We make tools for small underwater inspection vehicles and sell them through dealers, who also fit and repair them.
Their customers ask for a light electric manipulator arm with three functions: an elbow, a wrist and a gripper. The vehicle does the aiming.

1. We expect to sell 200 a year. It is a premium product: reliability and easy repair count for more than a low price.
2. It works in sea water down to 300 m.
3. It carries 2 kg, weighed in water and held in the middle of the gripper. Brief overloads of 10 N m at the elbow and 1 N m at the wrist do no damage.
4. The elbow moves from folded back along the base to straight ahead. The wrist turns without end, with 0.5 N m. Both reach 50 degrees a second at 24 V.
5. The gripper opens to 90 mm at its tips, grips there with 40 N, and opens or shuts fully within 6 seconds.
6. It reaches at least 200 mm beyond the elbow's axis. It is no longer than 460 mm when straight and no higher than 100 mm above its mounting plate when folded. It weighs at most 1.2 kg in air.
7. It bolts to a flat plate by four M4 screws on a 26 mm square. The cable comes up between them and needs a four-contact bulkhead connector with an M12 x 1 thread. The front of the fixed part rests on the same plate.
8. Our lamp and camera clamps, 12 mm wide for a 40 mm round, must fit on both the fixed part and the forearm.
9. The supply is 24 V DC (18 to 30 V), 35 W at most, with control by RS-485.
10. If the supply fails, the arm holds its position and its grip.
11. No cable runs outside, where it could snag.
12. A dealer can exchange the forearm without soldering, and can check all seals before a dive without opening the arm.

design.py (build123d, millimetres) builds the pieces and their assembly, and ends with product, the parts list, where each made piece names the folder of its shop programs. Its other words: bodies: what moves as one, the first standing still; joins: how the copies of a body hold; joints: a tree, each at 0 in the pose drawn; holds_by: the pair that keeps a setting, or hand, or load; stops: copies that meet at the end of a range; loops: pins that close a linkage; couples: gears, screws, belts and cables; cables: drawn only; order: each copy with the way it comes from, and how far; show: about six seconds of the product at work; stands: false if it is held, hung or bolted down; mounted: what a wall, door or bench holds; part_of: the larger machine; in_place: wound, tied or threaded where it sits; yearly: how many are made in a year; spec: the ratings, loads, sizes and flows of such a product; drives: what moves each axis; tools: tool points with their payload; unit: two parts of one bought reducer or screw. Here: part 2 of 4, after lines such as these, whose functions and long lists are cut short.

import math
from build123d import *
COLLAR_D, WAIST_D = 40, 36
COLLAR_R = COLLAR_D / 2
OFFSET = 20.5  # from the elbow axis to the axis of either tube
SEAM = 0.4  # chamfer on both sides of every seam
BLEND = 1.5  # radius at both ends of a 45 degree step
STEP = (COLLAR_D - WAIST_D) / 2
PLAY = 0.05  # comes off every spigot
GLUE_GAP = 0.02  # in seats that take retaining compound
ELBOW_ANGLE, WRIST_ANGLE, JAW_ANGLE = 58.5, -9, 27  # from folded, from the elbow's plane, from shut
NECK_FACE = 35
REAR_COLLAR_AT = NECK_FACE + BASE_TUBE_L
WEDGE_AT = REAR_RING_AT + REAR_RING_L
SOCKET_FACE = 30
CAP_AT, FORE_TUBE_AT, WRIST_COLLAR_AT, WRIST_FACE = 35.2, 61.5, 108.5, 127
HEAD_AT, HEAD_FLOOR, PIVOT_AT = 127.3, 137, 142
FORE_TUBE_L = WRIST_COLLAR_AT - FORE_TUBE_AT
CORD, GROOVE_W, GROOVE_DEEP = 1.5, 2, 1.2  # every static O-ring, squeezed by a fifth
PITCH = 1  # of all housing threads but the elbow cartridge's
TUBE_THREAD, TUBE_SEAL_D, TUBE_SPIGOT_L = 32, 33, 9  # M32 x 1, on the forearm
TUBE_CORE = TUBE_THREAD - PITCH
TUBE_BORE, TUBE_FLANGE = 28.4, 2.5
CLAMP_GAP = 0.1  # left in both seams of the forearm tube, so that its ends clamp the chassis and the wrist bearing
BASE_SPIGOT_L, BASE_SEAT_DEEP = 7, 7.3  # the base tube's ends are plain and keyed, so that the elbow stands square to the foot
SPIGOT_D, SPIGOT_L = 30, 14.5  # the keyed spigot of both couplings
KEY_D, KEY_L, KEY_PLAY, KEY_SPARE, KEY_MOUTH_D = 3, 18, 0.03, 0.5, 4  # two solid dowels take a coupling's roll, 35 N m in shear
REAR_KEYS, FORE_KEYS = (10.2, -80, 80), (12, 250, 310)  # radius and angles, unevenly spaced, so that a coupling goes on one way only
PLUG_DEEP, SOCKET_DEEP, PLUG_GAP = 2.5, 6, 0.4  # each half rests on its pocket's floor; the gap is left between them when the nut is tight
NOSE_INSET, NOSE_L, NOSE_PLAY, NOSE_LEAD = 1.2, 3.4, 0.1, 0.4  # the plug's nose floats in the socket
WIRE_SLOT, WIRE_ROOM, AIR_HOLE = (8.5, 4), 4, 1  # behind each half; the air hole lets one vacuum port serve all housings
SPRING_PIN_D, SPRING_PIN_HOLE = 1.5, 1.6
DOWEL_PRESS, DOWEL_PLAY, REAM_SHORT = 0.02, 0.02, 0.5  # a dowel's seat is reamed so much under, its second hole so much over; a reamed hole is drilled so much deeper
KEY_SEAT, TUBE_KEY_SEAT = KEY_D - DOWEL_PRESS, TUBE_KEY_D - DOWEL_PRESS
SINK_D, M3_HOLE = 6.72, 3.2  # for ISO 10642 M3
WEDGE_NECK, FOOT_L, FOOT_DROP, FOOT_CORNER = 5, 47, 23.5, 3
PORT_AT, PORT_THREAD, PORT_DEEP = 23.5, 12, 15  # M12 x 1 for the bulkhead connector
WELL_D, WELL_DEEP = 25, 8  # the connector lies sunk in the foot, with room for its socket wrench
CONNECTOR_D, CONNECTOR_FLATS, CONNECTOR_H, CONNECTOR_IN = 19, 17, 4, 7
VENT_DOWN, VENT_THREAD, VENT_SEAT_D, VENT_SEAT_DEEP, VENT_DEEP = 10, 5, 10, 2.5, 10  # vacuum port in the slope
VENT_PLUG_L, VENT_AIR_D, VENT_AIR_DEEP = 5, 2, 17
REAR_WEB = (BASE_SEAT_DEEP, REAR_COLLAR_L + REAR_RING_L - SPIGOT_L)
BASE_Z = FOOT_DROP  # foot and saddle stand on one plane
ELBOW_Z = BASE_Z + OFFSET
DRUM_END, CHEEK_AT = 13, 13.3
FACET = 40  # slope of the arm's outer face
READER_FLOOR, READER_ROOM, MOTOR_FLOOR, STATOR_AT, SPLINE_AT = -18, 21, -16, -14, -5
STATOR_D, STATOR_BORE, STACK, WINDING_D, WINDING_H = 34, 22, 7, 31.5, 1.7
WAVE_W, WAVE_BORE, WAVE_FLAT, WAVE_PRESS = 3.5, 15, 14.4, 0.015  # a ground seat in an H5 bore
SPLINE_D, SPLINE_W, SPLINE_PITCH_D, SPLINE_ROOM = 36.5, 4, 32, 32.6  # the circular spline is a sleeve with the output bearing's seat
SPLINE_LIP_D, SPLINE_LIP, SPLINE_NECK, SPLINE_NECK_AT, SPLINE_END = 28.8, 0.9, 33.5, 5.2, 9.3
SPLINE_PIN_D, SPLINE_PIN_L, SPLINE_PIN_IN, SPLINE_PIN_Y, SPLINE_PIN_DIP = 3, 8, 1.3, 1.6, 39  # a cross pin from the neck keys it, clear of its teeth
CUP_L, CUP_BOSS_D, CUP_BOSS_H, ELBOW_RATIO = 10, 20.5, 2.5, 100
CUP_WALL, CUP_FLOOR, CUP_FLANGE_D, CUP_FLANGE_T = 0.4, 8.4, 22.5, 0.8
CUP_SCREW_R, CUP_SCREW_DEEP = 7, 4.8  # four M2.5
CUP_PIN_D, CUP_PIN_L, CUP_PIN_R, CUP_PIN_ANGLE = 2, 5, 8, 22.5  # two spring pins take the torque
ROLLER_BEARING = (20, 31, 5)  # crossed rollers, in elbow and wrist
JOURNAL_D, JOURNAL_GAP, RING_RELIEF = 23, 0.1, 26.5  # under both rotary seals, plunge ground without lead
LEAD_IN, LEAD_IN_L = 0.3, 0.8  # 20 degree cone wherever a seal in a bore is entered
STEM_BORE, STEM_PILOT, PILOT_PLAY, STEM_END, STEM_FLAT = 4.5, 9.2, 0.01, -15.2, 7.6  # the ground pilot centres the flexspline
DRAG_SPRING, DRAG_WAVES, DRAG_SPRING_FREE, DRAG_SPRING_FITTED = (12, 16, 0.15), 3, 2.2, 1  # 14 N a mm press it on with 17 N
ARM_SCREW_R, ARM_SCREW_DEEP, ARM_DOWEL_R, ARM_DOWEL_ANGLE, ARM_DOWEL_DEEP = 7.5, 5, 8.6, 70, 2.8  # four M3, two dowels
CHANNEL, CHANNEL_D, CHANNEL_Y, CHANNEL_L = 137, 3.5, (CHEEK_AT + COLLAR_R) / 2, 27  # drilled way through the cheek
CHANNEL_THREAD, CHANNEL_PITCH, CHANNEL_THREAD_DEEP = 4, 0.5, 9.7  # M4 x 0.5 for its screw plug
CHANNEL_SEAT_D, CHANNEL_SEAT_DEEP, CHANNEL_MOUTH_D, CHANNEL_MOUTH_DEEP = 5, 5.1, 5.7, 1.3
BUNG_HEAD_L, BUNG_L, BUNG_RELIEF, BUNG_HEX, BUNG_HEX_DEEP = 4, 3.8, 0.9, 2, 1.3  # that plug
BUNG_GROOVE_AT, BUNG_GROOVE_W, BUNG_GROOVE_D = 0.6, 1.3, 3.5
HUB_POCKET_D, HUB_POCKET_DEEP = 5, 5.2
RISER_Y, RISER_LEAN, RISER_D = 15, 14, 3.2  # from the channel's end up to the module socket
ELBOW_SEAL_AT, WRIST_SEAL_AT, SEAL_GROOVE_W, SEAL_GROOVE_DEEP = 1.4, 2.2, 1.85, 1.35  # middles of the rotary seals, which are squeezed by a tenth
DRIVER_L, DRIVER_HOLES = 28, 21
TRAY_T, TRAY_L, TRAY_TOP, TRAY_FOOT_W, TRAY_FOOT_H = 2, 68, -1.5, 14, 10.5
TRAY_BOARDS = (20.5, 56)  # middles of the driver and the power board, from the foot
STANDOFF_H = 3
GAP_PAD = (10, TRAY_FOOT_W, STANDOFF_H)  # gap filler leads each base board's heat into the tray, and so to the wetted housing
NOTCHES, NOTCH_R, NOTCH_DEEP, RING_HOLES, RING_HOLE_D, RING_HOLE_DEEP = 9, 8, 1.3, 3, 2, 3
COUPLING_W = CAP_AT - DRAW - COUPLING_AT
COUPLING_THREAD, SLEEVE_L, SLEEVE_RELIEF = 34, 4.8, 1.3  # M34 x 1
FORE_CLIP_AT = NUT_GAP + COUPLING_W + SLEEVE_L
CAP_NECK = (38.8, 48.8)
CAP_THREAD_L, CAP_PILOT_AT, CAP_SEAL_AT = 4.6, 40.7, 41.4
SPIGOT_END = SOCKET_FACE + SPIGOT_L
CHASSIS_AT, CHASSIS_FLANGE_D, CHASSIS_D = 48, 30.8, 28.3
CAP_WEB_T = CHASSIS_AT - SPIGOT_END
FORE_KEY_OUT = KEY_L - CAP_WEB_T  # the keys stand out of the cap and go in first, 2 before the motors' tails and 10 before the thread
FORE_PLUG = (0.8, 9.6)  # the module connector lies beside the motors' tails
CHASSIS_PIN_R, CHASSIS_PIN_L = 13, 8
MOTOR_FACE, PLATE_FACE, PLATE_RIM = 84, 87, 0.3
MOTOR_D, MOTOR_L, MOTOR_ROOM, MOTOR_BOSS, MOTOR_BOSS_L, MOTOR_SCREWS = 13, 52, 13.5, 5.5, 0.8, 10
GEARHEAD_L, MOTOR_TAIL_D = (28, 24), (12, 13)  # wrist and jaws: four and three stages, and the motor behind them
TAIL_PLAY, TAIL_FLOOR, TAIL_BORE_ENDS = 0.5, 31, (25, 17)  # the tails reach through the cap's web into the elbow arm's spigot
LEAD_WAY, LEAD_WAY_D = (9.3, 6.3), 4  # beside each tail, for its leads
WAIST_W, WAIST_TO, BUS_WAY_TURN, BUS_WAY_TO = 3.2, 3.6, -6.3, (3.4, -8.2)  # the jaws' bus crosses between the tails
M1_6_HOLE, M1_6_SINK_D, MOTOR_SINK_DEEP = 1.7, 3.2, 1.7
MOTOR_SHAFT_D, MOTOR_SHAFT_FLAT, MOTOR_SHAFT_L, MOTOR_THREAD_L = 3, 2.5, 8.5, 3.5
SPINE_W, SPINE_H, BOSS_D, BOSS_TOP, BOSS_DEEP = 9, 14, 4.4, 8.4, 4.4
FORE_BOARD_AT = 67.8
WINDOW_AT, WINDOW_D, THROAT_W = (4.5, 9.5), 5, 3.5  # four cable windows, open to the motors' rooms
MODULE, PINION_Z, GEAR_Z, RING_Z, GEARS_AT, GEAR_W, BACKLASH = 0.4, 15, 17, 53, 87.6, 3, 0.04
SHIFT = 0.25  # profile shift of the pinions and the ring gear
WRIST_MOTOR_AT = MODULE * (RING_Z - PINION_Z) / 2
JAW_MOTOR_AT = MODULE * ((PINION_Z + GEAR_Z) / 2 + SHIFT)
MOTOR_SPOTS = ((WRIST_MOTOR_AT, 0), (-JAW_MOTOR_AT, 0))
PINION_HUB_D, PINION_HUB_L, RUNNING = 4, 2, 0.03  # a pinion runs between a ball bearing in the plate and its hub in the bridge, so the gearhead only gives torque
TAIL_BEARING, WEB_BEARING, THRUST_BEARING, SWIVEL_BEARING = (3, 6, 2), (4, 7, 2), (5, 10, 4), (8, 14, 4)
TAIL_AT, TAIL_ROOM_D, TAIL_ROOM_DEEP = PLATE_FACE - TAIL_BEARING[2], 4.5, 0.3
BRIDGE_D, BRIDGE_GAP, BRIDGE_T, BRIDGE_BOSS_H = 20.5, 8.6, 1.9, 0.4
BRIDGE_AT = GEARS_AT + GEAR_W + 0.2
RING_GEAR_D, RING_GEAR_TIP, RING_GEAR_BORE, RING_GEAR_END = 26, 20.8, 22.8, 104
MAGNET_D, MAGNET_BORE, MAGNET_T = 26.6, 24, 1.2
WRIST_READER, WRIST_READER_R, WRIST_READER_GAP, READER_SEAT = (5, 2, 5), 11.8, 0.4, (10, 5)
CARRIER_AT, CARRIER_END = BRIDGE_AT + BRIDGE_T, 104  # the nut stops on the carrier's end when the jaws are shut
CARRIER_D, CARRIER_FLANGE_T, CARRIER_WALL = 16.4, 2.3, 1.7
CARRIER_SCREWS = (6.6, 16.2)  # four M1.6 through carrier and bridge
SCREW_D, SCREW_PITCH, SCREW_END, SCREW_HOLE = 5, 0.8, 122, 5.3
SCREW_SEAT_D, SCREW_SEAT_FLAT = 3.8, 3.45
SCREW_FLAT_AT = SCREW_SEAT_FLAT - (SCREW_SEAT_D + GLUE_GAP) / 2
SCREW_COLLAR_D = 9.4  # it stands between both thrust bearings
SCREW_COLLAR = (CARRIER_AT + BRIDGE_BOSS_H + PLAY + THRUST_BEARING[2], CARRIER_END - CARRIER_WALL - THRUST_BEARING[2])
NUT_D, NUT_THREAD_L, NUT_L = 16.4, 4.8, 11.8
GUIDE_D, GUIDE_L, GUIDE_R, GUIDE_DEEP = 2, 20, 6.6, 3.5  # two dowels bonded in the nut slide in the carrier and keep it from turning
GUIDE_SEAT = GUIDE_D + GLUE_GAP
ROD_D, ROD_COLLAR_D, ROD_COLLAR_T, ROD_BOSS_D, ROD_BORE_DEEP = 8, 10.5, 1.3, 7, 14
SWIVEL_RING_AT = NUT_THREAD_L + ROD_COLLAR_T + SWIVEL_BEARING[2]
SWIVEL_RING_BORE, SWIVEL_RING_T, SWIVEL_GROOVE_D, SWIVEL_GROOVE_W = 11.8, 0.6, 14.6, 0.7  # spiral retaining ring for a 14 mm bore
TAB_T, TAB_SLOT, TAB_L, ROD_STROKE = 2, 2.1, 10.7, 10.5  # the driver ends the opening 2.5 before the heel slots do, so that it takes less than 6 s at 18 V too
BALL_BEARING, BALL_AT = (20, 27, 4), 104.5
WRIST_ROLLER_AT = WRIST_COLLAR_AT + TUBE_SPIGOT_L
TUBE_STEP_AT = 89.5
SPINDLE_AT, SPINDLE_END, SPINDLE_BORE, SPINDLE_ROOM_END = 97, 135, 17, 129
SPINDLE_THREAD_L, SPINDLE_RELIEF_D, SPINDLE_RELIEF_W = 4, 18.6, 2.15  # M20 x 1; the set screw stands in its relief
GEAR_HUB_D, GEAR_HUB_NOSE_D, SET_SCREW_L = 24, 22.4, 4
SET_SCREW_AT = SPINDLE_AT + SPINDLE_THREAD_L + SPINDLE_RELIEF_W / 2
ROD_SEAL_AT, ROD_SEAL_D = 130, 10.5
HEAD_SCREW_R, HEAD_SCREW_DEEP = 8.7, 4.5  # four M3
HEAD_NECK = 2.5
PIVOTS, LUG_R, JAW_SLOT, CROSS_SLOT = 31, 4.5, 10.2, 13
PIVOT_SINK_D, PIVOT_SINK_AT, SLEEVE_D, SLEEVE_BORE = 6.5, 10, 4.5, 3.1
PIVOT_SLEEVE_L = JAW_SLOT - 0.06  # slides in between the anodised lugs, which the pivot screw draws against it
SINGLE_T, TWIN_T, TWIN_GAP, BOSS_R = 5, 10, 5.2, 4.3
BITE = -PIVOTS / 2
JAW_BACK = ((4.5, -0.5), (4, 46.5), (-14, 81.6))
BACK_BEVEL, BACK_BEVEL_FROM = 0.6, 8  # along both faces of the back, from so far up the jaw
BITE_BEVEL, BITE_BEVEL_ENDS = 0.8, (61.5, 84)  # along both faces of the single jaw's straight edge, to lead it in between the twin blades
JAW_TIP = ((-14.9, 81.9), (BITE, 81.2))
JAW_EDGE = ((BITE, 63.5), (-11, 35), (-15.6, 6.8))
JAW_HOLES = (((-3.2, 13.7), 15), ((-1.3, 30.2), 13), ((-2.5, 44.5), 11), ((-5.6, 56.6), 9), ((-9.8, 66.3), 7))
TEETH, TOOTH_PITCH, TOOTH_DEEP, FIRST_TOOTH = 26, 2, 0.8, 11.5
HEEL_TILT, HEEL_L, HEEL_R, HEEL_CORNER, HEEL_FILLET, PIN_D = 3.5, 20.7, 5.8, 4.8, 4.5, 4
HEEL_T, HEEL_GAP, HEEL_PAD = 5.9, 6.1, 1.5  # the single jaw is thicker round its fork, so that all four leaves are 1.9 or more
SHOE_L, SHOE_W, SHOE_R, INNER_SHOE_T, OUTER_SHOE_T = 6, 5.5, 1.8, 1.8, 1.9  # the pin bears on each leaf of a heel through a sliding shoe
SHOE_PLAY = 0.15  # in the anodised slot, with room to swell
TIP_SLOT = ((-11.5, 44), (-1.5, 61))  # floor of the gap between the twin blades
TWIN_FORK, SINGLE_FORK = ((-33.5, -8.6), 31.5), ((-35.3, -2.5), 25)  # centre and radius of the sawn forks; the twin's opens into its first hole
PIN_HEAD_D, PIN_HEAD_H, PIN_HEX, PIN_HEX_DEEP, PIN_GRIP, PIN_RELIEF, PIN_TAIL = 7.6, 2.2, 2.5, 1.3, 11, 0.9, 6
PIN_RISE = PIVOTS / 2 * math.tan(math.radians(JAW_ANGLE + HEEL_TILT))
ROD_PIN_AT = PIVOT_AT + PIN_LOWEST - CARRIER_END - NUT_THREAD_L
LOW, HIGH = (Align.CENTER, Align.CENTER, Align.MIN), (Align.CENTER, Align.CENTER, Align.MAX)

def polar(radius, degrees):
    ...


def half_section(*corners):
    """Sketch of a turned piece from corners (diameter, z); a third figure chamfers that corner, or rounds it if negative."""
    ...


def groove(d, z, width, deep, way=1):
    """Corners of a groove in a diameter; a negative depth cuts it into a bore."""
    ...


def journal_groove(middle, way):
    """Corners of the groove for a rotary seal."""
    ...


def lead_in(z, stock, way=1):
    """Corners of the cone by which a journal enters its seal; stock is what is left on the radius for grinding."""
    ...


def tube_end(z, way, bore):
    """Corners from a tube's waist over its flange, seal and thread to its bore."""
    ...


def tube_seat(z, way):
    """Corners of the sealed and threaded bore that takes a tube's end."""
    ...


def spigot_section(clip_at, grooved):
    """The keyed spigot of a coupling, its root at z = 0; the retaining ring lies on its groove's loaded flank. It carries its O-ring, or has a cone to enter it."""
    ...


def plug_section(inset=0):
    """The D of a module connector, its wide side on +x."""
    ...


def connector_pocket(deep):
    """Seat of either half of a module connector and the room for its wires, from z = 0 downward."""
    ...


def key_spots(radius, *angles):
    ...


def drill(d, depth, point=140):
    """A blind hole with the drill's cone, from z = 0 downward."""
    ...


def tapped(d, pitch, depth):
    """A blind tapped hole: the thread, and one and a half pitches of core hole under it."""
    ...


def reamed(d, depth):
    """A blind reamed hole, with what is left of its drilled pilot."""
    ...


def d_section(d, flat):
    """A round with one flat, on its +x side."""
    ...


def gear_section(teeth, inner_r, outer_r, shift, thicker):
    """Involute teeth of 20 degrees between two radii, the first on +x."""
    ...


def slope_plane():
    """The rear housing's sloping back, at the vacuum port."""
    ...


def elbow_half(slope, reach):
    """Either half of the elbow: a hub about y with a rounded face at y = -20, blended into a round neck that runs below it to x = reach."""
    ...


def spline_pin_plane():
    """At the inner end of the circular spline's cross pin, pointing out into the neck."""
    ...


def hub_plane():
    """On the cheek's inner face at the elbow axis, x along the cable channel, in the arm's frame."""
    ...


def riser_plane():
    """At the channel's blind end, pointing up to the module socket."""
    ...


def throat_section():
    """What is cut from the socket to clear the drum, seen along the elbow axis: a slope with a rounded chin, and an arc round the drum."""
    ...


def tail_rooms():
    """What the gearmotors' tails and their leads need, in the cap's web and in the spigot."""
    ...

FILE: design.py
def make_elbow_arm():
    """Cheek, socket and spigot; z is the forearm's axis, measured from the elbow axis, which lies at x = OFFSET."""
    turned_up = Plane((OFFSET, 0, 0), x_dir=(0, 0, 1), z_dir=(1, 0, 0))
    with BuildPart() as arm:
        add(turned_up * elbow_half(FACET, SOCKET_FACE))
        with BuildSketch(Plane.XZ.offset(-CHEEK_AT)):
            add(throat_section())
        extrude(amount=COLLAR_D, mode=Mode.SUBTRACT)
        revolve(Pos(0, 0, SOCKET_FACE) * spigot_section(FORE_CLIP_AT, grooved=False), axis=Axis.Z)
        for spot, d, floor in zip(MOTOR_SPOTS, MOTOR_TAIL_D, TAIL_BORE_ENDS):
            with Locations((*spot, floor)):
                Cylinder((d + TAIL_PLAY) / 2, SPIGOT_END - floor, align=LOW, mode=Mode.SUBTRACT)
        extrude(Pos(0, 0, TAIL_FLOOR) * tail_rooms(), amount=SPIGOT_END - TAIL_FLOOR, dir=(0, 0, 1), mode=Mode.SUBTRACT)
        with Locations((0, 0, SPIGOT_END)):
            with Locations(Location(FORE_PLUG, 90)):
                add(connector_pocket(SOCKET_DEEP), mode=Mode.SUBTRACT)
            with Locations(*key_spots(*FORE_KEYS)):
                add(reamed(KEY_D + KEY_PLAY, FORE_KEY_OUT + KEY_SPARE), mode=Mode.SUBTRACT)
                Cone(0, KEY_MOUTH_D / 2, KEY_MOUTH_D / 2, align=HIGH, mode=Mode.SUBTRACT)
        with Locations(riser_plane()):
            Cylinder(RISER_D / 2, 2 * COLLAR_R, align=LOW, mode=Mode.SUBTRACT)
        with Locations(hub_plane()):
            Cylinder(HUB_POCKET_D / 2, HUB_POCKET_DEEP, align=LOW, mode=Mode.SUBTRACT)
            with PolarLocations(ARM_DOWEL_R, 2, ARM_DOWEL_ANGLE):
                add(reamed(2 + DOWEL_PLAY, ARM_DOWEL_DEEP), rotation=(180, 0, 0), mode=Mode.SUBTRACT)
            with Locations(Location((-COLLAR_R, 0, CHANNEL_Y - CHEEK_AT), (0, -90, 0))):
                add(drill(CHANNEL_D, COLLAR_R + CHANNEL_L), mode=Mode.SUBTRACT)
                Cylinder(CHANNEL_THREAD / 2, CHANNEL_THREAD_DEEP, align=HIGH, mode=Mode.SUBTRACT)
                Cylinder(CHANNEL_SEAT_D / 2, CHANNEL_SEAT_DEEP, align=HIGH, mode=Mode.SUBTRACT)
                add(drill(CHANNEL_MOUTH_D, CHANNEL_MOUTH_DEEP, 118), mode=Mode.SUBTRACT)
        with Locations(hub_plane().offset(COLLAR_R - CHEEK_AT)):
            with PolarLocations(ARM_SCREW_R, 4, 45):
                CounterSinkHole(M3_HOLE / 2, SINK_D / 2, COLLAR_R - CHEEK_AT, 90)
    return arm.part


def bung_section():
    """Head with its O-ring groove, relief and thread; z = 0 is under the head."""
    head, relief = CHANNEL_SEAT_D - PLAY, CHANNEL_THREAD - 1.4 * CHANNEL_PITCH
    return half_section((0, BUNG_HEAD_L), (head, BUNG_HEAD_L, 0.2), *groove(head, BUNG_GROOVE_AT + BUNG_GROOVE_W, BUNG_GROOVE_W, (head - BUNG_GROOVE_D) / 2, -1), (head, 0),
                        (relief, 0), (relief, -BUNG_RELIEF), (CHANNEL_THREAD, -BUNG_RELIEF), (CHANNEL_THREAD, -BUNG_L, 0.3), (0, -BUNG_L))


def make_channel_plug():
    """Screw plug that shuts the channel's mouth; the sea presses it on its shoulder, and it comes out to draw the cable in."""
    with BuildPart() as plug:
        revolve(bung_section(), axis=Axis.Z)
        with BuildSketch(Plane.XY.offset(BUNG_HEAD_L)):
            RegularPolygon(BUNG_HEX / 2, 6, major_radius=False)
        extrude(amount=-BUNG_HEX_DEEP, mode=Mode.SUBTRACT)
        with Locations((0, 0, BUNG_HEAD_L)):
            add(drill(BUNG_HEX, BUNG_HEX_DEEP + 0.3), mode=Mode.SUBTRACT)
    return plug.part


# ================================================================ forearm
def coupling_section():
    relief, thread_at, end = COUPLING_THREAD - 1.4, COUPLING_W + SLEEVE_RELIEF, COUPLING_W + SLEEVE_L
    return half_section((SPIGOT_D + 0.1, 0, 0.3), (COLLAR_D, 0, 0.3), (COLLAR_D, COUPLING_W, 0.2), (relief, COUPLING_W), (relief, thread_at),
                        (COUPLING_THREAD, thread_at), (COUPLING_THREAD, end, 0.6), (SPIGOT_D + 0.1, end))


def make_coupling_ring():
    """Captive on the elbow arm's spigot; its threaded sleeve draws the forearm on."""
    with BuildPart() as ring:
        revolve(coupling_section(), axis=Axis.Z)
        with PolarLocations(COLLAR_R + NOTCH_R - NOTCH_DEEP, NOTCHES):
            Cylinder(NOTCH_R, COUPLING_W, align=LOW, mode=Mode.SUBTRACT)
        with PolarLocations(COLLAR_R, RING_HOLES, 180):
            with Locations(Location((0, 0, COUPLING_W / 2), (0, 90, 0))):
                add(drill(RING_HOLE_D, RING_HOLE_DEEP, 118), mode=Mode.SUBTRACT)
    return ring.part


def cap_section():
    z = lambda station: station - CAP_AT
    low, high, front, core = z(CAP_NECK[0]), z(CAP_NECK[1]), z(FORE_TUBE_AT - CLAMP_GAP), COUPLING_THREAD - PITCH
    return half_section((COLLAR_D, 0, 0.2), (COLLAR_D, low, -BLEND), (WAIST_D, low + STEP, -BLEND), (WAIST_D, high - STEP, -BLEND), (COLLAR_D, high, -BLEND),
                        (COLLAR_D, front, SEAM), *tube_seat(front, -1), (TUBE_CORE, z(CHASSIS_AT)), (0, z(CHASSIS_AT)), (0, z(SPIGOT_END)), (SPIGOT_D, z(SPIGOT_END)),
                        *groove(SPIGOT_D, z(CAP_SEAL_AT), GROOVE_W, PLAY / 2 - GROOVE_DEEP)[::-1], (SPIGOT_D, z(CAP_PILOT_AT), 0.2), (core, z(CAP_PILOT_AT)),
                        (core, CAP_THREAD_L), (COUPLING_THREAD, CAP_THREAD_L), (COUPLING_THREAD, 0))


def web_opening():
    """The motors' rooms, and the way of the jaws' bus from the module plug to its window."""
    x, y = FORE_PLUG
    with BuildSketch() as opening:
        add(tail_rooms())
        for start, end in (((x, BUS_WAY_TURN), (x, y)), ((x, BUS_WAY_TURN), BUS_WAY_TO)):
            SlotCenterPoint((Vector(start) + Vector(end)) / 2, end, WAIST_W)
    return opening.sketch


def make_forearm_cap():
    """Its web holds the module plug and the keys, and lets the motors' tails through."""
    web = Plane((0, 0, SPIGOT_END - CAP_AT), x_dir=(0, 1, 0), z_dir=(0, 0, -1))
    with BuildPart() as cap:
        revolve(cap_section(), axis=Axis.Z)
        extrude(Pos(web.origin) * web_opening(), amount=CAP_WEB_T, dir=(0, 0, 1), mode=Mode.SUBTRACT)
        with Locations(Pos(FORE_PLUG) * web.location):
            add(connector_pocket(PLUG_DEEP), mode=Mode.SUBTRACT)
        with Locations(*key_spots(*FORE_KEYS)):
            Hole(KEY_SEAT / 2)
        with Locations((0, -CHASSIS_PIN_R)):
            Hole(SPRING_PIN_HOLE / 2)
    return cap.part


def make_forearm_tube():
    step = TUBE_STEP_AT - FORE_TUBE_AT
    with BuildPart() as tube:
        revolve(half_section(*tube_end(0, -1, TUBE_BORE)[::-1], *tube_end(FORE_TUBE_L, 1, BALL_BEARING[1]), (BALL_BEARING[1], step), (TUBE_BORE, step)), axis=Axis.Z)
    return tube.part


def make_wrist_collar():
    length, seat, hole = WRIST_FACE - WRIST_COLLAR_AT, TUBE_SPIGOT_L + ROLLER_BEARING[2], JOURNAL_D + JOURNAL_GAP
    with BuildPart() as collar:
        revolve(half_section((COLLAR_D, CLAMP_GAP, SEAM), (COLLAR_D, length - STEP, -BLEND), (WAIST_D, length), (hole, length, 0.3), *journal_groove(length - WRIST_SEAL_AT, -1),
                             (hole, seat + 0.3), (RING_RELIEF, seat + 0.3), (RING_RELIEF, seat), (TUBE_CORE, seat), *tube_seat(CLAMP_GAP, 1)[::-1]), axis=Axis.Z)
    return collar.part


def chassis_section():
    """The chassis as turned; z = 0 is its rear face."""
    z = lambda station: station - CHASSIS_AT
    flange, rim = z(FORE_TUBE_AT - TUBE_SPIGOT_L), z(PLATE_FACE + PLATE_RIM)
    pilot, bore, seat = BRIDGE_D + PLAY, TAIL_BEARING[1] + GLUE_GAP, z(TAIL_AT)
    return half_section((0, 0), (CHASSIS_FLANGE_D, 0, 0.3), (CHASSIS_FLANGE_D, flange), (CHASSIS_D, flange), (CHASSIS_D, rim, 0.3), (pilot, rim),
                        (pilot, z(PLATE_FACE)), (bore, z(PLATE_FACE), 0.2), (bore, seat), (TAIL_ROOM_D, seat),
                        (TAIL_ROOM_D, seat - TAIL_ROOM_DEEP), (0, seat - TAIL_ROOM_DEEP))


def windows():
    """Middle of each cable window and the end of its throat; a spoke between them carries the jaws' force to the flange's rim."""
    return [[(a * x, b * y) for x, y in (WINDOW_AT, LEAD_WAY)] for a in (-1, 1) for b in (-1, 1)]


def motor_screw_spots():
    return [(x, side * MOTOR_SCREWS / 2) for x, _ in MOTOR_SPOTS for side in (-1, 1)]


def make_chassis():
    """Flange, spine and motor plate: both gearmotors lie beside the spine, both boards on its bosses."""
    z = lambda station: station - CHASSIS_AT
    flange, plate, face = z(FORE_TUBE_AT - TUBE_SPIGOT_L), z(MOTOR_FACE), z(PLATE_FACE)
    with BuildPart() as chassis:
        revolve(chassis_section(), axis=Axis.Z)
        with BuildSketch(Plane.XY.offset(flange)):
            Circle(COLLAR_R)
            Rectangle(SPINE_W, SPINE_H, mode=Mode.SUBTRACT)
        extrude(amount=plate - flange, mode=Mode.SUBTRACT)
        for side in (-1, 1):
            with Locations(Plane((0, side * BOSS_TOP, z(FORE_BOARD_AT)), x_dir=(0, 0, 1), z_dir=(0, side, 0))):
                with GridLocations(DRIVER_HOLES, 1, 2, 1):
                    Cylinder(BOSS_D / 2, BOSS_TOP - SPINE_H / 2, align=HIGH)
                    add(tapped(2, 0.4, BOSS_DEEP), mode=Mode.SUBTRACT)
        with BuildSketch():
            for middle, end in windows():
                with Locations(middle):
                    Circle(WINDOW_D / 2)
                SlotCenterPoint((Vector(middle) + Vector(end)) / 2, end, THROAT_W)
        extrude(amount=flange, mode=Mode.SUBTRACT)
        with Locations((0, -CHASSIS_PIN_R)):
            Cylinder(SPRING_PIN_D / 2, flange, align=LOW, mode=Mode.SUBTRACT)
        with Locations(*MOTOR_SPOTS):
            Cylinder(MOTOR_ROOM / 2, plate, align=LOW, mode=Mode.SUBTRACT)
            Hole(MOTOR_BOSS / 2)
            with Locations((0, 0, z(TAIL_AT))):
                Cylinder((TAIL_BEARING[1] + GLUE_GAP) / 2, TAIL_BEARING[2] + PLATE_RIM, align=LOW, mode=Mode.SUBTRACT)
        with Locations((0, 0, face)):
            with Locations(*motor_screw_spots()):
                CounterBoreHole(M1_6_HOLE / 2, M1_6_SINK_D / 2, MOTOR_SINK_DEEP, face - plate)
                Cylinder(M1_6_SINK_D / 2, PLATE_RIM, align=LOW, mode=Mode.SUBTRACT)
            with GridLocations(*CARRIER_SCREWS, 2, 2):
                Cylinder(1.6 / 2, face - plate, align=HIGH, mode=Mode.SUBTRACT)
        with BuildSketch(Plane.XY.offset(plate)):  # seat of the wrist's reader, and the way for its lead
            with Locations((0, WRIST_READER_R + READER_SEAT[1] / 2)):
                SlotOverall(*READER_SEAT)
        extrude(amount=face + PLATE_RIM - plate, mode=Mode.SUBTRACT)
    return chassis.part


def bridge_section():
    """The bridge as turned; z = 0 is the soles of its feet."""
    top, boss = CARRIER_AT - PLATE_FACE, THRUST_BEARING[1]
    return half_section((0, 0), (BRIDGE_D, 0), (BRIDGE_D, top, 0.2), (boss, top), (boss, top + BRIDGE_BOSS_H), (0, top + BRIDGE_BOSS_H))


def make_gear_bridge():
    """Spans the three small gears on two feet: both pinions' hubs run in its bronze, and it holds the screw's front bearing."""
    with BuildPart() as bridge:
        revolve(bridge_section(), axis=Axis.Z)
        Box(COLLAR_D, BRIDGE_GAP, BRIDGE_AT - PLATE_FACE, align=LOW, mode=Mode.SUBTRACT)
        Hole((WEB_BEARING[1] + GLUE_GAP) / 2)
        with Locations(*MOTOR_SPOTS):
            Hole(PINION_HUB_D / 2)
        with GridLocations(*CARRIER_SCREWS, 2, 2):
            Hole(M1_6_HOLE / 2)
        with PolarLocations(GUIDE_R, 2, 90):
            Hole((GUIDE_D + 0.3) / 2)
    return bridge.part


def carrier_section():
    length, pocket = CARRIER_END - CARRIER_AT, THRUST_BEARING[1] + PLAY
    return half_section((pocket, 0, 0.1), (BRIDGE_D, 0, 0.2), (BRIDGE_D, CARRIER_FLANGE_T, 0.2), (CARRIER_D, CARRIER_FLANGE_T), (CARRIER_D, length, 0.3),
                        (SCREW_HOLE, length), (SCREW_HOLE, length - CARRIER_WALL), (pocket, length - CARRIER_WALL))


def make_screw_carrier():
    """Cup over both thrust bearings; it guides the nut's dowels, and its end is the nut's fixed stop."""
    with BuildPart() as carrier:
        revolve(carrier_section(), axis=Axis.Z)
        with PolarLocations(GUIDE_R, 2, 90):
            Hole((GUIDE_D + 0.1) / 2)
        with GridLocations(*CARRIER_SCREWS, 2, 2):
            Hole(M1_6_HOLE / 2)
            with Locations((0, 0, CARRIER_FLANGE_T)):
                Cylinder(M1_6_SINK_D / 2, CARRIER_END - CARRIER_AT, align=LOW, mode=Mode.SUBTRACT)
    return carrier.part


def screw_section():
    """The lead screw as turned; z = 0 is the front of its collar."""
    z = lambda station: station - SCREW_COLLAR[1]
    seat, back, gear_end = SCREW_SEAT_D - GLUE_GAP, z(SCREW_COLLAR[0]), z(GEARS_AT + GEAR_W)
    return half_section((0, z(TAIL_AT)), (TAIL_BEARING[0], z(TAIL_AT), 0.2), (TAIL_BEARING[0], z(GEARS_AT)), (seat, z(GEARS_AT)), (seat, gear_end), (WEB_BEARING[0], z(BRIDGE_AT)),
                        (WEB_BEARING[0], back - THRUST_BEARING[2]), (SCREW_D, back - THRUST_BEARING[2], 0.2), (SCREW_D, back), (SCREW_COLLAR_D, back), (SCREW_COLLAR_D, 0),
                        (SCREW_D, 0), (SCREW_D, z(SCREW_END), 0.5), (0, z(SCREW_END)))


def make_lead_screw():
    with BuildPart() as screw:
        revolve(screw_section(), axis=Axis.Z)
        with Locations((SCREW_FLAT_AT, 0, GEARS_AT - SCREW_COLLAR[1])):
            Box(SCREW_D, SCREW_D, GEAR_W, align=(Align.MIN, Align.CENTER, Align.MIN), mode=Mode.SUBTRACT)
    return screw.part


def spur_section(teeth, shift):
    return gear_section(teeth, MODULE * (teeth / 2 + shift - 1.25), MODULE * (teeth / 2 + shift + 1), shift, -BACKLASH)


def make_pinion():
    with BuildPart() as pinion:
        extrude(spur_section(PINION_Z, SHIFT), amount=GEAR_W)
        Cylinder((PINION_HUB_D - RUNNING) / 2, GEAR_W + PINION_HUB_L, align=LOW)
        chamfer(pinion.faces().sort_by(Axis.Z)[-1].edges(), 0.2)
        extrude(d_section(MOTOR_SHAFT_D, MOTOR_SHAFT_FLAT), amount=GEAR_W + PINION_HUB_L, mode=Mode.SUBTRACT)
    return pinion.part


def make_screw_gear():
    with BuildPart() as gear:
        extrude(spur_section(GEAR_Z, 0), amount=GEAR_W)
        extrude(d_section(SCREW_SEAT_D, SCREW_SEAT_FLAT), amount=GEAR_W, mode=Mode.SUBTRACT)
    return gear.part


def ring_gear_section(stock=0):
    """Seat of the encoder's magnet, toothed rim, and a bore that clears the broach; stock is left in the hub's seat for grinding."""
    length, seat, rebate, bore = RING_GEAR_END - GEARS_AT, SPINDLE_AT - GEARS_AT, MAGNET_BORE - 0.1, GEAR_HUB_D - 2 * stock
    return half_section((RING_GEAR_TIP, 0), (rebate, 0), (rebate, MAGNET_T), (RING_GEAR_D, MAGNET_T), (RING_GEAR_D, length, 0.2), (bore, length, 0.3 + stock), (bore, seat),
                        (RING_GEAR_BORE, seat), (RING_GEAR_BORE, GEAR_W), (RING_GEAR_TIP, GEAR_W))


def ring_gaps():
    return gear_section(RING_Z, RING_GEAR_TIP / 2 - 0.1, MODULE * (RING_Z / 2 + SHIFT + 1.25), SHIFT, BACKLASH)


def make_ring_gear():
    """Internal gear, broached right through; it is bonded on its hub, and the set screw keys the two."""
    with BuildPart() as gear:
        revolve(ring_gear_section(), axis=Axis.Z)
        extrude(ring_gaps(), amount=GEAR_W, mode=Mode.SUBTRACT)
        with Locations(Plane.YZ):
            with Locations((0, SET_SCREW_AT - GEARS_AT)):
                Cylinder(2.1 / 2, COLLAR_R, align=LOW, mode=Mode.SUBTRACT)
    return gear.part


def gear_hub_section():
    length, outside, pilot, nose = BALL_AT - SPINDLE_AT, GEAR_HUB_D - GLUE_GAP, BALL_BEARING[0] + GLUE_GAP, RING_GEAR_END - SPINDLE_AT
    return half_section((BALL_BEARING[0], 0), (outside, 0, 0.3), (outside, nose), (GEAR_HUB_NOSE_D, nose), (GEAR_HUB_NOSE_D, length), (pilot, length, 0.2),
                        (pilot, SPINDLE_THREAD_L + PITCH / 2), (BALL_BEARING[0], SPINDLE_THREAD_L))


def make_gear_hub():
    """Locknut of the spindle's bearings; its plain bore centres the ring gear on their seat."""
    with BuildPart() as hub:
        revolve(gear_hub_section(), axis=Axis.Z)
        with Locations(Plane.YZ):
            with Locations((0, SET_SCREW_AT - SPINDLE_AT)):
                Cylinder(2 / 2, COLLAR_R, align=LOW, mode=Mode.SUBTRACT)
    return hub.part


def nut_section():
    pocket, flank = SWIVEL_BEARING[1] + PLAY, SWIVEL_RING_AT + SWIVEL_RING_T
    return half_section((SCREW_D, 0), (NUT_D, 0, 0.3), (NUT_D, NUT_L, 0.3), (pocket, NUT_L, 0.3), *groove(pocket, flank, SWIVEL_GROOVE_W, (pocket - SWIVEL_GROOVE_D) / 2, -1),
                        (pocket, NUT_THREAD_L), (SCREW_D, NUT_THREAD_L))


def make_drive_nut():
    """It pulls the rod through a thrust ball bearing, so that the wrist turns freely under a full grip."""
    with BuildPart() as nut:
        revolve(nut_section(), axis=Axis.Z)
        with PolarLocations(GUIDE_R, 2, 90):
            add(reamed(GUIDE_SEAT, GUIDE_DEEP), rotation=(180, 0, 0), mode=Mode.SUBTRACT)
    return nut.part

def rod_section():
    """z = 0 is the floor of the nut's pocket, on which a narrow boss bears when the jaws open."""
    end, tip = ROD_PIN_AT + ROD_D / 2, SCREW_HOLE / 2 * math.tan(math.radians(20))
    return half_section((SCREW_HOLE, PLAY), (ROD_BOSS_D, PLAY), (ROD_COLLAR_D, 0.3), (ROD_COLLAR_D, ROD_COLLAR_T), (ROD_D - PLAY, ROD_COLLAR_T),
                        (ROD_D - PLAY, end, 1.5), (0, end), (0, ROD_BORE_DEEP + tip), (SCREW_HOLE, ROD_BORE_DEEP))


def make_push_rod():
    """It is run out when its seal is fitted, so that the seal passes the tab's shoulders unsqueezed."""
    with BuildPart() as rod:
        revolve(rod_section(), axis=Axis.Z)
        with Locations((0, 0, ROD_PIN_AT - TAB_L)):
            with GridLocations(1, ROD_D + TAB_T, 1, 2):
                Box(2 * ROD_D, ROD_D, 2 * TAB_L, align=LOW, mode=Mode.SUBTRACT)
        with Locations(Location((0, 0, ROD_PIN_AT), (90, 0, 0))):
            Hole(PIN_D / 2)
    return rod.part


def spindle_section(stock=0):
    z = lambda station: station - SPINDLE_END
    seat, shoulder = ROLLER_BEARING[0], z(WRIST_ROLLER_AT + ROLLER_BEARING[2])
    relief = groove(seat, z(SPINDLE_AT + SPINDLE_THREAD_L), SPINDLE_RELIEF_W, (seat - SPINDLE_RELIEF_D) / 2)
    return half_section((ROD_SEAL_D + 2 * LEAD_IN, 0), (JOURNAL_D + 2 * stock, 0, 0.6 + stock), *lead_in(shoulder, stock), (seat, shoulder), *relief[::-1], (seat, z(SPINDLE_AT), 0.6),
                        (SPINDLE_BORE, z(SPINDLE_AT), 0.3), (SPINDLE_BORE, z(SPINDLE_ROOM_END)), (ROD_D + 0.2, z(SPINDLE_ROOM_END)), (ROD_D + 0.2, z(ROD_SEAL_AT)),
                        (ROD_SEAL_D, z(ROD_SEAL_AT)), (ROD_SEAL_D, -LEAD_IN_L))


def make_spindle():
    """Hollow wrist spindle; z = 0 is the face that the head is screwed to."""
    with BuildPart() as spindle:
        revolve(spindle_section(), axis=Axis.Z)
        with PolarLocations(HEAD_SCREW_R, 4):
            add(tapped(3, 0.5, HEAD_SCREW_DEEP), mode=Mode.SUBTRACT)
    return spindle.part


def bush(bore, outside, length, edge=0.2):
    with BuildPart() as sleeve:
        revolve(half_section((bore, 0), (outside, 0, edge), (outside, length, edge), (bore, length)), axis=Axis.Z)
    return sleeve.part


def make_wrist_spacer():
    return bush(BALL_BEARING[0] + 0.1, JOURNAL_D - 0.5, WRIST_ROLLER_AT - BALL_AT - BALL_BEARING[2])


def make_rod_guide():
    """Guides and wipes the rod; it lies loose between the rod's seal and the head, with room to swell."""
    return bush(ROD_D + 0.03, ROD_SEAL_D - 0.1, SPINDLE_END - ROD_SEAL_AT - GROOVE_W)


# ================================================================ wrist head and jaws
def head_section():
    z = lambda station: station - HEAD_AT
    top = z(PIVOT_AT + LUG_R)
    return half_section((JOURNAL_D + PLAY, 0, 0.3), (WAIST_D, 0, 0.2), (WAIST_D, HEAD_NECK, -BLEND), (COLLAR_D, HEAD_NECK + STEP, -BLEND), (COLLAR_D, top),
                        (ROD_D + 0.5, top), (ROD_D + 0.5, z(SPINDLE_END)), (JOURNAL_D + PLAY, z(SPINDLE_END)))


def make_wrist_head():
    floor, pivot = HEAD_FLOOR - HEAD_AT, PIVOT_AT - HEAD_AT
    with BuildPart() as head:
        revolve(head_section(), axis=Axis.Z)
        with BuildSketch(Plane.XZ):
            with Locations((0, pivot)):
                Rectangle(2 * COLLAR_D, 2 * LUG_R, align=(Align.CENTER, Align.MIN))
                SlotCenterToCenter(PIVOTS + 0.02, 2 * LUG_R + 0.02, mode=Mode.SUBTRACT)
        extrude(amount=COLLAR_R, both=True, mode=Mode.SUBTRACT)
        with Locations((0, 0, floor)):
            Box(2 * COLLAR_D, JAW_SLOT, COLLAR_R, align=LOW, mode=Mode.SUBTRACT)
            Box(CROSS_SLOT, 2 * COLLAR_D, COLLAR_R, align=LOW, mode=Mode.SUBTRACT)
            with PolarLocations(HEAD_SCREW_R, 4):
                CounterSinkHole(M3_HOLE / 2, SINK_D / 2, HEAD_FLOOR - SPINDLE_END, 90)
        with Locations(Plane((0, 0, pivot), x_dir=(1, 0, 0), z_dir=(0, -1, 0))):
            with GridLocations(PIVOTS, 1, 2, 1):
                Cylinder(3 / 2, COLLAR_R, align=HIGH, mode=Mode.SUBTRACT)
                Cylinder(SLEEVE_BORE / 2, COLLAR_R, align=LOW, mode=Mode.SUBTRACT)
                with Locations((0, 0, PIVOT_SINK_AT)):
                    Cylinder(PIVOT_SINK_D / 2, COLLAR_R, align=LOW, mode=Mode.SUBTRACT)
    return head.part


def heel_slot():
    """The slot in which a shoe slides; its outer end stops the jaw if the driver has lost its count."""
    near = PIVOTS / 2 - PLAY
    with BuildSketch() as slot:
        with Locations(polar((near + HEEL_L) / 2, 180 - HEEL_TILT)):
            RectangleRounded(HEEL_L - near + SHOE_L, SHOE_W + SHOE_PLAY, SHOE_R, rotation=-HEEL_TILT)
    return slot.sketch


def jaw_outline():
    tip, nose = polar(HEEL_L, 180 - HEEL_TILT), polar(HEEL_L + HEEL_R, 180 - HEEL_TILT)
    side, hub = polar(HEEL_R, 90 - HEEL_TILT), polar(LUG_R, 270 - HEEL_TILT)
    with BuildSketch() as outline:
        with BuildLine():
            ThreePointArc(*JAW_BACK)
            ThreePointArc(JAW_BACK[-1], *JAW_TIP)
            Line(JAW_TIP[-1], JAW_EDGE[0])
            ThreePointArc(*JAW_EDGE)
            Polyline(JAW_EDGE[-1], nose + side, nose)
            TangentArc(nose, tip - side, tangent=-side)
            Line(tip - side, hub)
            TangentArc(hub, JAW_BACK[0], tangent=polar(1, -HEEL_TILT))
        make_face()
        fillet(outline.vertices().sort_by_distance(JAW_EDGE[-1])[0], HEEL_FILLET)
        fillet(outline.vertices().sort_by_distance(nose + side)[0], HEEL_CORNER)
    return outline.sketch


def tooth_roots():
    """The bottom of each vee along the gripping edge."""
    edge = Edge.make_three_point_arc(*JAW_EDGE)
    centre, places = edge.arc_center, [FIRST_TOOTH + k * TOOTH_PITCH for k in range(TEETH)]
    return [(centre.X + math.sqrt(edge.radius**2 - (y - centre.Y) ** 2) + TOOTH_DEEP, y) for y in places]


def back_arc():
    """Centre and radius of the jaw's back, and the angles between which it is bevelled."""
    back = Edge.make_three_point_arc(*JAW_BACK)
    centre = back.arc_center
    return centre, back.radius, *[math.degrees(math.asin((y - centre.Y) / back.radius)) for y in (BACK_BEVEL_FROM, JAW_TIP[0][1] + 2)]


def back_bevel():
    """What is cut from the back's edge of a face at z = 0."""
    centre, radius, start, end = back_arc()
    with BuildPart() as bevel:
        with BuildSketch(Plane.XZ):
            Polygon((radius - BACK_BEVEL, 0), (radius + BACK_BEVEL, -2 * BACK_BEVEL), (radius + BACK_BEVEL, 0), align=None)
        revolve(axis=Axis.Z, revolution_arc=end - start)
    return Location(centre, start) * bevel.part


def heel_pad():
    """The thicker part of the single jaw, a little larger than its fork."""
    centre, radius = SINGLE_FORK
    with BuildSketch() as pad:
        add(jaw_outline())
        with Locations(centre):
            Circle(radius + HEEL_PAD, mode=Mode.INTERSECT)
    return pad.sketch


def jaw(thickness, heel):
    """With 600 N on the rod and the sea's 150 N, and the pin at the slot's outer end, the slot's corners see 210 MPa."""
    bevel = Pos(0, 0, thickness / 2) * back_bevel()
    with BuildPart() as blade:
        extrude(jaw_outline(), amount=thickness / 2, both=True)
        if heel > thickness:
            extrude(heel_pad(), amount=heel / 2, both=True)
        add([bevel, bevel.mirror(Plane.XY)], mode=Mode.SUBTRACT)
        for (x, y), d in JAW_HOLES:
            hole = half_section((0, -thickness / 2), (d + 2 * SEAM, -thickness / 2), (d, SEAM - thickness / 2), (d, thickness / 2 - SEAM), (d + 2 * SEAM, thickness / 2), (0, thickness / 2))
            revolve(Pos(x, y) * hole, axis=Axis((x, y, 0), (0, 0, 1)), mode=Mode.SUBTRACT)
        with BuildSketch():
            with Locations(*tooth_roots()):
                Polygon((0, 0), (-2, 2), (-2, -2), align=None)
        extrude(amount=thickness, both=True, mode=Mode.SUBTRACT)
        extrude(heel_slot(), amount=thickness, both=True, mode=Mode.SUBTRACT)
    return blade.part


def make_single_jaw():
    start, end = BITE_BEVEL_ENDS
    with BuildPart() as single:
        add(jaw(SINGLE_T, HEEL_T))
        with BuildSketch(Plane.XZ.offset(-end)):
            with Locations((BITE, SINGLE_T / 2)):
                Polygon((BITE_BEVEL, 0), (-BITE_BEVEL, 0), (-BITE_BEVEL, -2 * BITE_BEVEL), align=None)
            mirror(about=Plane.XZ)
        extrude(amount=end - start, mode=Mode.SUBTRACT)
        Cylinder(BOSS_R, TWIN_T)
        Hole(SLEEVE_D / 2)
        with Locations(SINGLE_FORK[0]):
            Cylinder(SINGLE_FORK[1], TAB_SLOT, mode=Mode.SUBTRACT)
    return single.part


def make_twin_jaw():
    start, end = map(Vector, TIP_SLOT)
    along = end - start
    with BuildPart() as twin:
        add(jaw(TWIN_T, TWIN_T))
        Hole(SLEEVE_D / 2)
        with Locations(TWIN_FORK[0]):
            Cylinder(TWIN_FORK[1], HEEL_GAP, mode=Mode.SUBTRACT)
        with BuildSketch():
            with Locations(start):
                Rectangle(3 * COLLAR_D, COLLAR_D, rotation=math.degrees(math.atan2(along.Y, along.X)), align=(Align.CENTER, Align.MIN))
        extrude(amount=TWIN_GAP / 2, both=True, mode=Mode.SUBTRACT)
    return twin.part


def shoe(thickness):
    """Sliding block of water-lubricated bearing laminate, which insulates the pin from the heel; its flat bears 58 MPa at most, of the 200 that crush it."""
    with BuildPart() as block:
        with BuildSketch():
            RectangleRounded(SHOE_L, SHOE_W, SHOE_R)
            Circle(PIN_D / 2, mode=Mode.SUBTRACT)
        extrude(amount=thickness / 2, both=True)
    return block.part


def make_inner_shoe():
    return shoe(INNER_SHOE_T)


def make_outer_shoe():
    return shoe(OUTER_SHOE_T)


def make_pivot_sleeve():
    return bush(SLEEVE_BORE, SLEEVE_D - PLAY, PIVOT_SLEEVE_L, 0.15)


def pin_section():
    """Button head, a plain shank for the shoes, and an M3 tail; z = 0 is under the head."""
    end = -PIN_GRIP - PIN_TAIL
    return half_section((0, PIN_HEAD_H), (PIN_HEAD_D - 2.6, PIN_HEAD_H, -2), (PIN_HEAD_D, 0.7, -0.8), (PIN_HEAD_D, 0), (PIN_D - PLAY, 0), (PIN_D - PLAY, -PIN_GRIP),
                        (2.3, -PIN_GRIP), (2.3, -PIN_GRIP - PIN_RELIEF), (3, -PIN_GRIP - PIN_RELIEF), (3, end, 0.3), (0, end))


def make_centre_pin():
    with BuildPart() as pin:
        revolve(pin_section(), axis=Axis.Z)
        with BuildSketch(Plane.XY.offset(PIN_HEAD_H)):
            RegularPolygon(PIN_HEX / 2, 6, major_radius=False)
        extrude(amount=-PIN_HEX_DEEP, mode=Mode.SUBTRACT)
        with Locations((0, 0, PIN_HEAD_H)):
            add(drill(PIN_HEX, PIN_HEX_DEEP + 0.5), mode=Mode.SUBTRACT)
    return pin.part


# ================================================================ bought parts
def turned(*corners):
    with BuildPart() as piece:
        revolve(half_section(*corners), axis=Axis.Z)
    return piece.part


def socket_screw(head, d, length, top, key, deep):
    """A screw from the corners of its head; the shank points to -z."""
    with BuildPart() as screw:
        revolve(half_section((0, top), *head, (d, -length, d / 10), (0, -length)), axis=Axis.Z)
        with BuildSketch(Plane.XY.offset(top)):
            RegularPolygon(key / 2, 6, major_radius=False)
        extrude(amount=-deep, mode=Mode.SUBTRACT)
    return screw.part


def make_cap_screw(d, length):
    head, key = {1.6: (3, 1.5), 2: (3.8, 1.5), 2.5: (4.5, 2), 3: (5.5, 2.5)}[d]
    return socket_screw([(head, d, d / 10), (head, 0), (d, 0)], d, length, d, key, d / 2)


def make_countersunk_screw(length):
    return socket_screw([(SINK_D, 0), (3, -1.86)], 3, length, 0, 2, 1.1)


def make_button_screw(length):
    return socket_screw([(2.8, 1.65), (4.2, 1.25), (5.2, 0.7), (5.7, 0.25), (5.7, 0), (3, 0)], 3, length, 1.65, 2, 1.1)


def make_set_screw():
    return socket_screw([(2, 0)], 2, SET_SCREW_L, 0, 0.9, 1.2)


def make_nut(d, flats, height, collar=0):
    with BuildPart() as nut:
        with BuildSketch():
            RegularPolygon(flats / 2, 6, major_radius=False)
        extrude(amount=height)
        if collar:
            Cylinder(flats / 2 - 0.15, collar, align=LOW)
        Hole(d / 2)
    return nut.part


def make_dowel(d, length):
    return turned((0, 0), (d, 0, d / 10), (d, length, d / 10), (0, length))


def make_spring_pin(d, length):
    """As it sits in its hole; free, it is 0.2 to 0.4 larger."""
    with BuildPart() as pin:
        add(bush(0.6 * d, d, length, 0.15))
        Box(0.18, d, length, align=(Align.CENTER, Align.MAX, Align.MIN), mode=Mode.SUBTRACT)
    return pin.part


def make_o_ring(bore, cord=CORD):
    with BuildPart() as ring:
        Torus((bore + cord) / 2, cord / 2)
    return ring.part


def make_x_ring(bore):
    """Four-lobed ring for a turning or sliding shaft."""
    with BuildPart() as ring:
        with BuildSketch(Plane.XZ):
            with Locations(((bore + CORD) / 2, 0)):
                Rectangle(0.72 * CORD, 0.72 * CORD)
                with GridLocations(0.6 * CORD, 0.6 * CORD, 2, 2):
                    Circle(0.2 * CORD)
        revolve(axis=Axis.Z)
    return ring.part


def make_retaining_ring(bore, outside, thickness):
    with BuildPart() as ring:
        add(bush(bore, outside, thickness, 0.05))
        Box(outside, 1, thickness, align=(Align.MIN, Align.CENTER, Align.MIN), mode=Mode.SUBTRACT)
    return ring.part


def make_bearing(bore, outside, width):
    """Inner and outer ring."""
    split = bore + 0.45 * (outside - bore)
    return turned((bore, 0, 0.15), (split - 0.1, 0), (split - 0.1, width), (bore, width, 0.15)), bush(split, outside, width, 0.15)


def make_thrust_bearing(bore, outside, height):
    """Shaft washer with its ball cage, and housing washer."""
    washer = 0.3 * height
    return (turned((bore + 0.4, washer), (outside - 0.6, washer), (outside - 0.6, height - washer), (outside - 0.2, height - washer), (outside - 0.2, height, 0.1),
                   (bore, height), (bore, height - washer), (bore + 0.4, height - washer)), bush(bore + 0.2, outside, washer, 0.1))


def make_stator():
    return turned((STATOR_BORE, -WINDING_H), (WINDING_D, -WINDING_H, -0.8), (WINDING_D, 0), (STATOR_D - 0.05, 0), (STATOR_D - 0.05, STACK), (WINDING_D, STACK),
                  (WINDING_D, STACK + WINDING_H, -0.8), (STATOR_BORE, STACK + WINDING_H))


def make_circular_spline():
    """Its teeth are cut true to the output bearing's seat; z = 0 is their free end."""
    z = lambda station: station - SPLINE_AT
    outside, lip, neck, end = SPLINE_D - GLUE_GAP, CUP_L - SPLINE_LIP, z(SPLINE_NECK_AT), z(SPLINE_END)
    with BuildPart() as spline:
        revolve(half_section((SPLINE_PITCH_D, 0), (outside, 0, 0.3), (outside, neck), (SPLINE_NECK, neck), (SPLINE_NECK, end, 0.3), (ROLLER_BEARING[1], end, 0.3), (ROLLER_BEARING[1], CUP_L),
                             (SPLINE_LIP_D, CUP_L), (SPLINE_LIP_D, lip), (SPLINE_ROOM, lip), (SPLINE_ROOM, SPLINE_W), (SPLINE_PITCH_D, SPLINE_W)), axis=Axis.Z)
        with Locations(Location((SPLINE_D / 2 - SPLINE_PIN_IN, 0, z(SPLINE_PIN_Y)), (0, 90, 0))):
            Cylinder((SPLINE_PIN_D + GLUE_GAP) / 2, SPLINE_PIN_L, align=LOW, mode=Mode.SUBTRACT)
    return spline.part


def make_wave_generator():
    with BuildPart() as wave:
        add(bush(WAVE_BORE / 2, SPLINE_PITCH_D - 1, WAVE_W))
        extrude(d_section(WAVE_BORE, WAVE_FLAT), amount=WAVE_W, mode=Mode.SUBTRACT)
        chamfer(wave.faces().sort_by(Axis.Z)[0].inner_wires()[0].edges(), 0.2)
    return wave.part


def make_flexspline():
    outside, flange, back = SPLINE_PITCH_D - 0.1, CUP_L - CUP_FLANGE_T, CUP_L - CUP_BOSS_H
    inside, front = outside - 2 * CUP_WALL, CUP_FLOOR + CUP_WALL
    with BuildPart() as cup:
        revolve(half_section((inside, 0), (outside, 0), (outside, front), (CUP_BOSS_D, front), (CUP_BOSS_D, flange), (CUP_FLANGE_D, flange), (CUP_FLANGE_D, CUP_L),
                             (STEM_PILOT, CUP_L, 0.2), (STEM_PILOT, back), (CUP_BOSS_D, back), (CUP_BOSS_D, CUP_FLOOR), (inside, CUP_FLOOR)), axis=Axis.Z)
        with PolarLocations(CUP_SCREW_R, 4):
            Hole(2.7 / 2)
        with PolarLocations(CUP_PIN_R, 2, CUP_PIN_ANGLE):
            Hole(CUP_PIN_D / 2)
    return cup.part


def make_wave_spring():
    bore, outside, thickness = DRAG_SPRING
    swing = (DRAG_SPRING_FITTED + 0.2 - thickness) / 2
    with BuildPart() as spring:
        with BuildLine() as rims:
            for d in (bore, outside):
                Spline(*[polar(d / 2, angle) + (0, 0, swing * (1 + polar(1, DRAG_WAVES * angle).X)) for angle in range(0, 360, 10)], periodic=True)
        extrude(Face.make_surface_from_curves(*rims.edges()), amount=thickness, dir=(0, 0, 1))
    return spring.part


def make_reader(length, width, height):
    with BuildPart() as reader:
        Box(length, width, height, align=LOW)
        chamfer(reader.edges().filter_by(Axis.Z), 0.3)
    return reader.part


def make_gap_pad():
    """Dispensed on the tray, z = 0; it flows round the parts under the board and cures there, so it presses on none of them."""
    with BuildPart() as pad:
        Box(*GAP_PAD, align=LOW)
    return pad.part


def make_gearmotor(head, tail):
    """Gearhead and motor; z = 0 is the mounting face."""
    with BuildPart() as case:
        revolve(half_section((0, -head), (MOTOR_D, -head, 0.2), (MOTOR_D, 0, 0.2), (MOTOR_BOSS - PLAY, 0), (MOTOR_BOSS - PLAY, MOTOR_BOSS_L), (MOTOR_SHAFT_D + PLAY, MOTOR_BOSS_L),
                             (MOTOR_SHAFT_D + PLAY, -5), (0, -5)), axis=Axis.Z)
        revolve(half_section((0, -MOTOR_L), (tail, -MOTOR_L, SEAM), (tail, -head, 0.2), (0, -head)), axis=Axis.Z)
        with GridLocations(1, MOTOR_SCREWS, 1, 2):
            Cylinder(1.6 / 2, MOTOR_THREAD_L, align=HIGH, mode=Mode.SUBTRACT)
    return case.part


def make_gearmotor_shaft():
    with BuildPart() as shaft:
        with Locations((0, 0, -5)):
            Cylinder(MOTOR_SHAFT_D / 2, 5 + GEARS_AT - MOTOR_FACE, align=LOW)
        extrude(d_section(MOTOR_SHAFT_D - 0.04, MOTOR_SHAFT_FLAT - 0.04), amount=MOTOR_SHAFT_L)
    return shaft.part


def make_connector():
    """Bulkhead socket with four contacts; z = 0 is the face of its flange."""
    with BuildPart() as connector:
        revolve(half_section((0, CONNECTOR_IN), (PORT_THREAD, CONNECTOR_IN, 0.6), (PORT_THREAD, -0.75), (PORT_THREAD + 2.7, -0.75), (PORT_THREAD + 2.7, 0), (CONNECTOR_D, 0),
                             (CONNECTOR_D, -CONNECTOR_H, SEAM), (9, -CONNECTOR_H), (9, 2), (0, 2)), axis=Axis.Z)
        with Locations((0, 0, 2)):
            with PolarLocations(2.2, 4):
                Cylinder(0.5, 4.5, align=HIGH)
        Box(CONNECTOR_FLATS, 2 * CONNECTOR_D, 2 * CONNECTOR_D, mode=Mode.INTERSECT)
    return connector.part


def make_vacuum_plug():
    head, top = VENT_SEAT_D - 0.5, VENT_SEAT_DEEP - 0.2
    return socket_screw([(head, top, 0.3), (head, 0), (VENT_THREAD + 2.7, 0), (VENT_THREAD + 2.7, 0.75), (VENT_THREAD, 0.75)], VENT_THREAD, VENT_PLUG_L, top, 3, 1.5)


def make_module_connector():
    """D-shaped socket and plug; z = 0 is the spigot's end, on which the plug's face lies."""
    body, mouth = plug_section(PLAY / 2), Pos(0, 0, -PLUG_GAP)
    with BuildPart() as socket:
        extrude(mouth * body, amount=SOCKET_DEEP - PLUG_GAP, dir=(0, 0, -1))
        extrude(mouth * plug_section(NOSE_INSET - NOSE_PLAY), amount=NOSE_L, dir=(0, 0, -1), mode=Mode.SUBTRACT)
        chamfer(socket.faces().sort_by(Axis.Z)[-1].inner_wires()[0].edges(), NOSE_LEAD)
        Hole(AIR_HOLE / 2)
    with BuildPart() as plug:
        extrude(body, amount=PLUG_DEEP, dir=(0, 0, 1))
        extrude(plug_section(NOSE_INSET), amount=NOSE_L, dir=(0, 0, -1))
        chamfer(plug.faces().sort_by(Axis.Z)[0].edges(), NOSE_LEAD)
        Hole(AIR_HOLE / 2)
    return socket.part, plug.part


# ================================================================ frames and places
def up(z):
    return Pos(0, 0, z)


FLIP = Rot(180, 0, 0)
BASE = up(BASE_Z) * Rot(0, 90, 0)  # z runs along the base tube
REAR = Pos(WEDGE_AT, 0, BASE_Z)
REAR_JOINT = REAR * Plane((-SPIGOT_L, 0, 0), x_dir=(0, 0, 1), z_dir=(-1, 0, 0)).location  # of the module connector
PORT = REAR * Pos(PORT_AT, 0, WELL_DEEP - FOOT_DROP)
VENT = REAR * slope_plane().location * up(-VENT_SEAT_DEEP)
NECK_FLOOR, REAR_WEB_AT = NECK_FACE - BASE_SEAT_DEEP, REAR_COLLAR_AT + REAR_WEB[0]
TRAY = Pos(NECK_FLOOR, 0, BASE_Z)
BASE_DRIVER, POWER = (TRAY * Pos(middle, 0, TRAY_TOP + STANDOFF_H) for middle in TRAY_BOARDS)
DRUM = up(ELBOW_Z) * Rot(-90, 0, 0)  # z runs along the elbow axis
FORE = up(ELBOW_Z) * Rot(0, 90 - ELBOW_ANGLE, 0) * Pos(-OFFSET, 0, 0)  # z runs along the forearm
FORE_JOINT = FORE * up(SPIGOT_END) * Location(FORE_PLUG, 90)
SPLINE_PIN = up(ELBOW_Z) * spline_pin_plane().location
HUB = FORE * hub_plane().location * up(-CHEEK_AT)  # as DRUM, but it turns with the forearm
BUNG = HUB * Pos(CHANNEL_SEAT_DEEP - COLLAR_R, 0, CHANNEL_Y) * Rot(0, -90, 0)
SIDES = (FORE, FORE * Rot(0, 0, 180))  # the wrist's drive, the jaws' drive
MOTORS = [side * Pos(aside, 0, MOTOR_FACE) for side, aside in zip(SIDES, (WRIST_MOTOR_AT, JAW_MOTOR_AT))]
FORE_DRIVERS = [side * Plane((0, BOSS_TOP, FORE_BOARD_AT), x_dir=(0, 0, 1), z_dir=(0, 1, 0)).location for side in SIDES]
WRIST = FORE * Rot(0, 0, WRIST_ANGLE)
ACROSS = WRIST * up(PIVOT_AT) * Rot(90, 0, 0)  # in the jaws' plane, y along the forearm
TWIN = ACROSS * Pos(PIVOTS / 2, 0) * Rot(0, 0, -JAW_ANGLE)
SINGLE = ACROSS * Rot(0, 180, 0) * Pos(PIVOTS / 2, 0) * Rot(0, 0, -JAW_ANGLE)
CENTRE = ACROSS * Pos(0, PIN_RISE, TWIN_T / 2 + 0.8)
ROD_AT = PIVOT_AT + PIN_RISE - ROD_PIN_AT
NUT = FORE * up(ROD_AT - NUT_THREAD_L)
INNER_SHOES = [ACROSS * Pos(0, PIN_RISE, side * (TAB_SLOT + HEEL_T) / 4) * Rot(0, 0, JAW_ANGLE + HEEL_TILT) for side in (1, -1)]
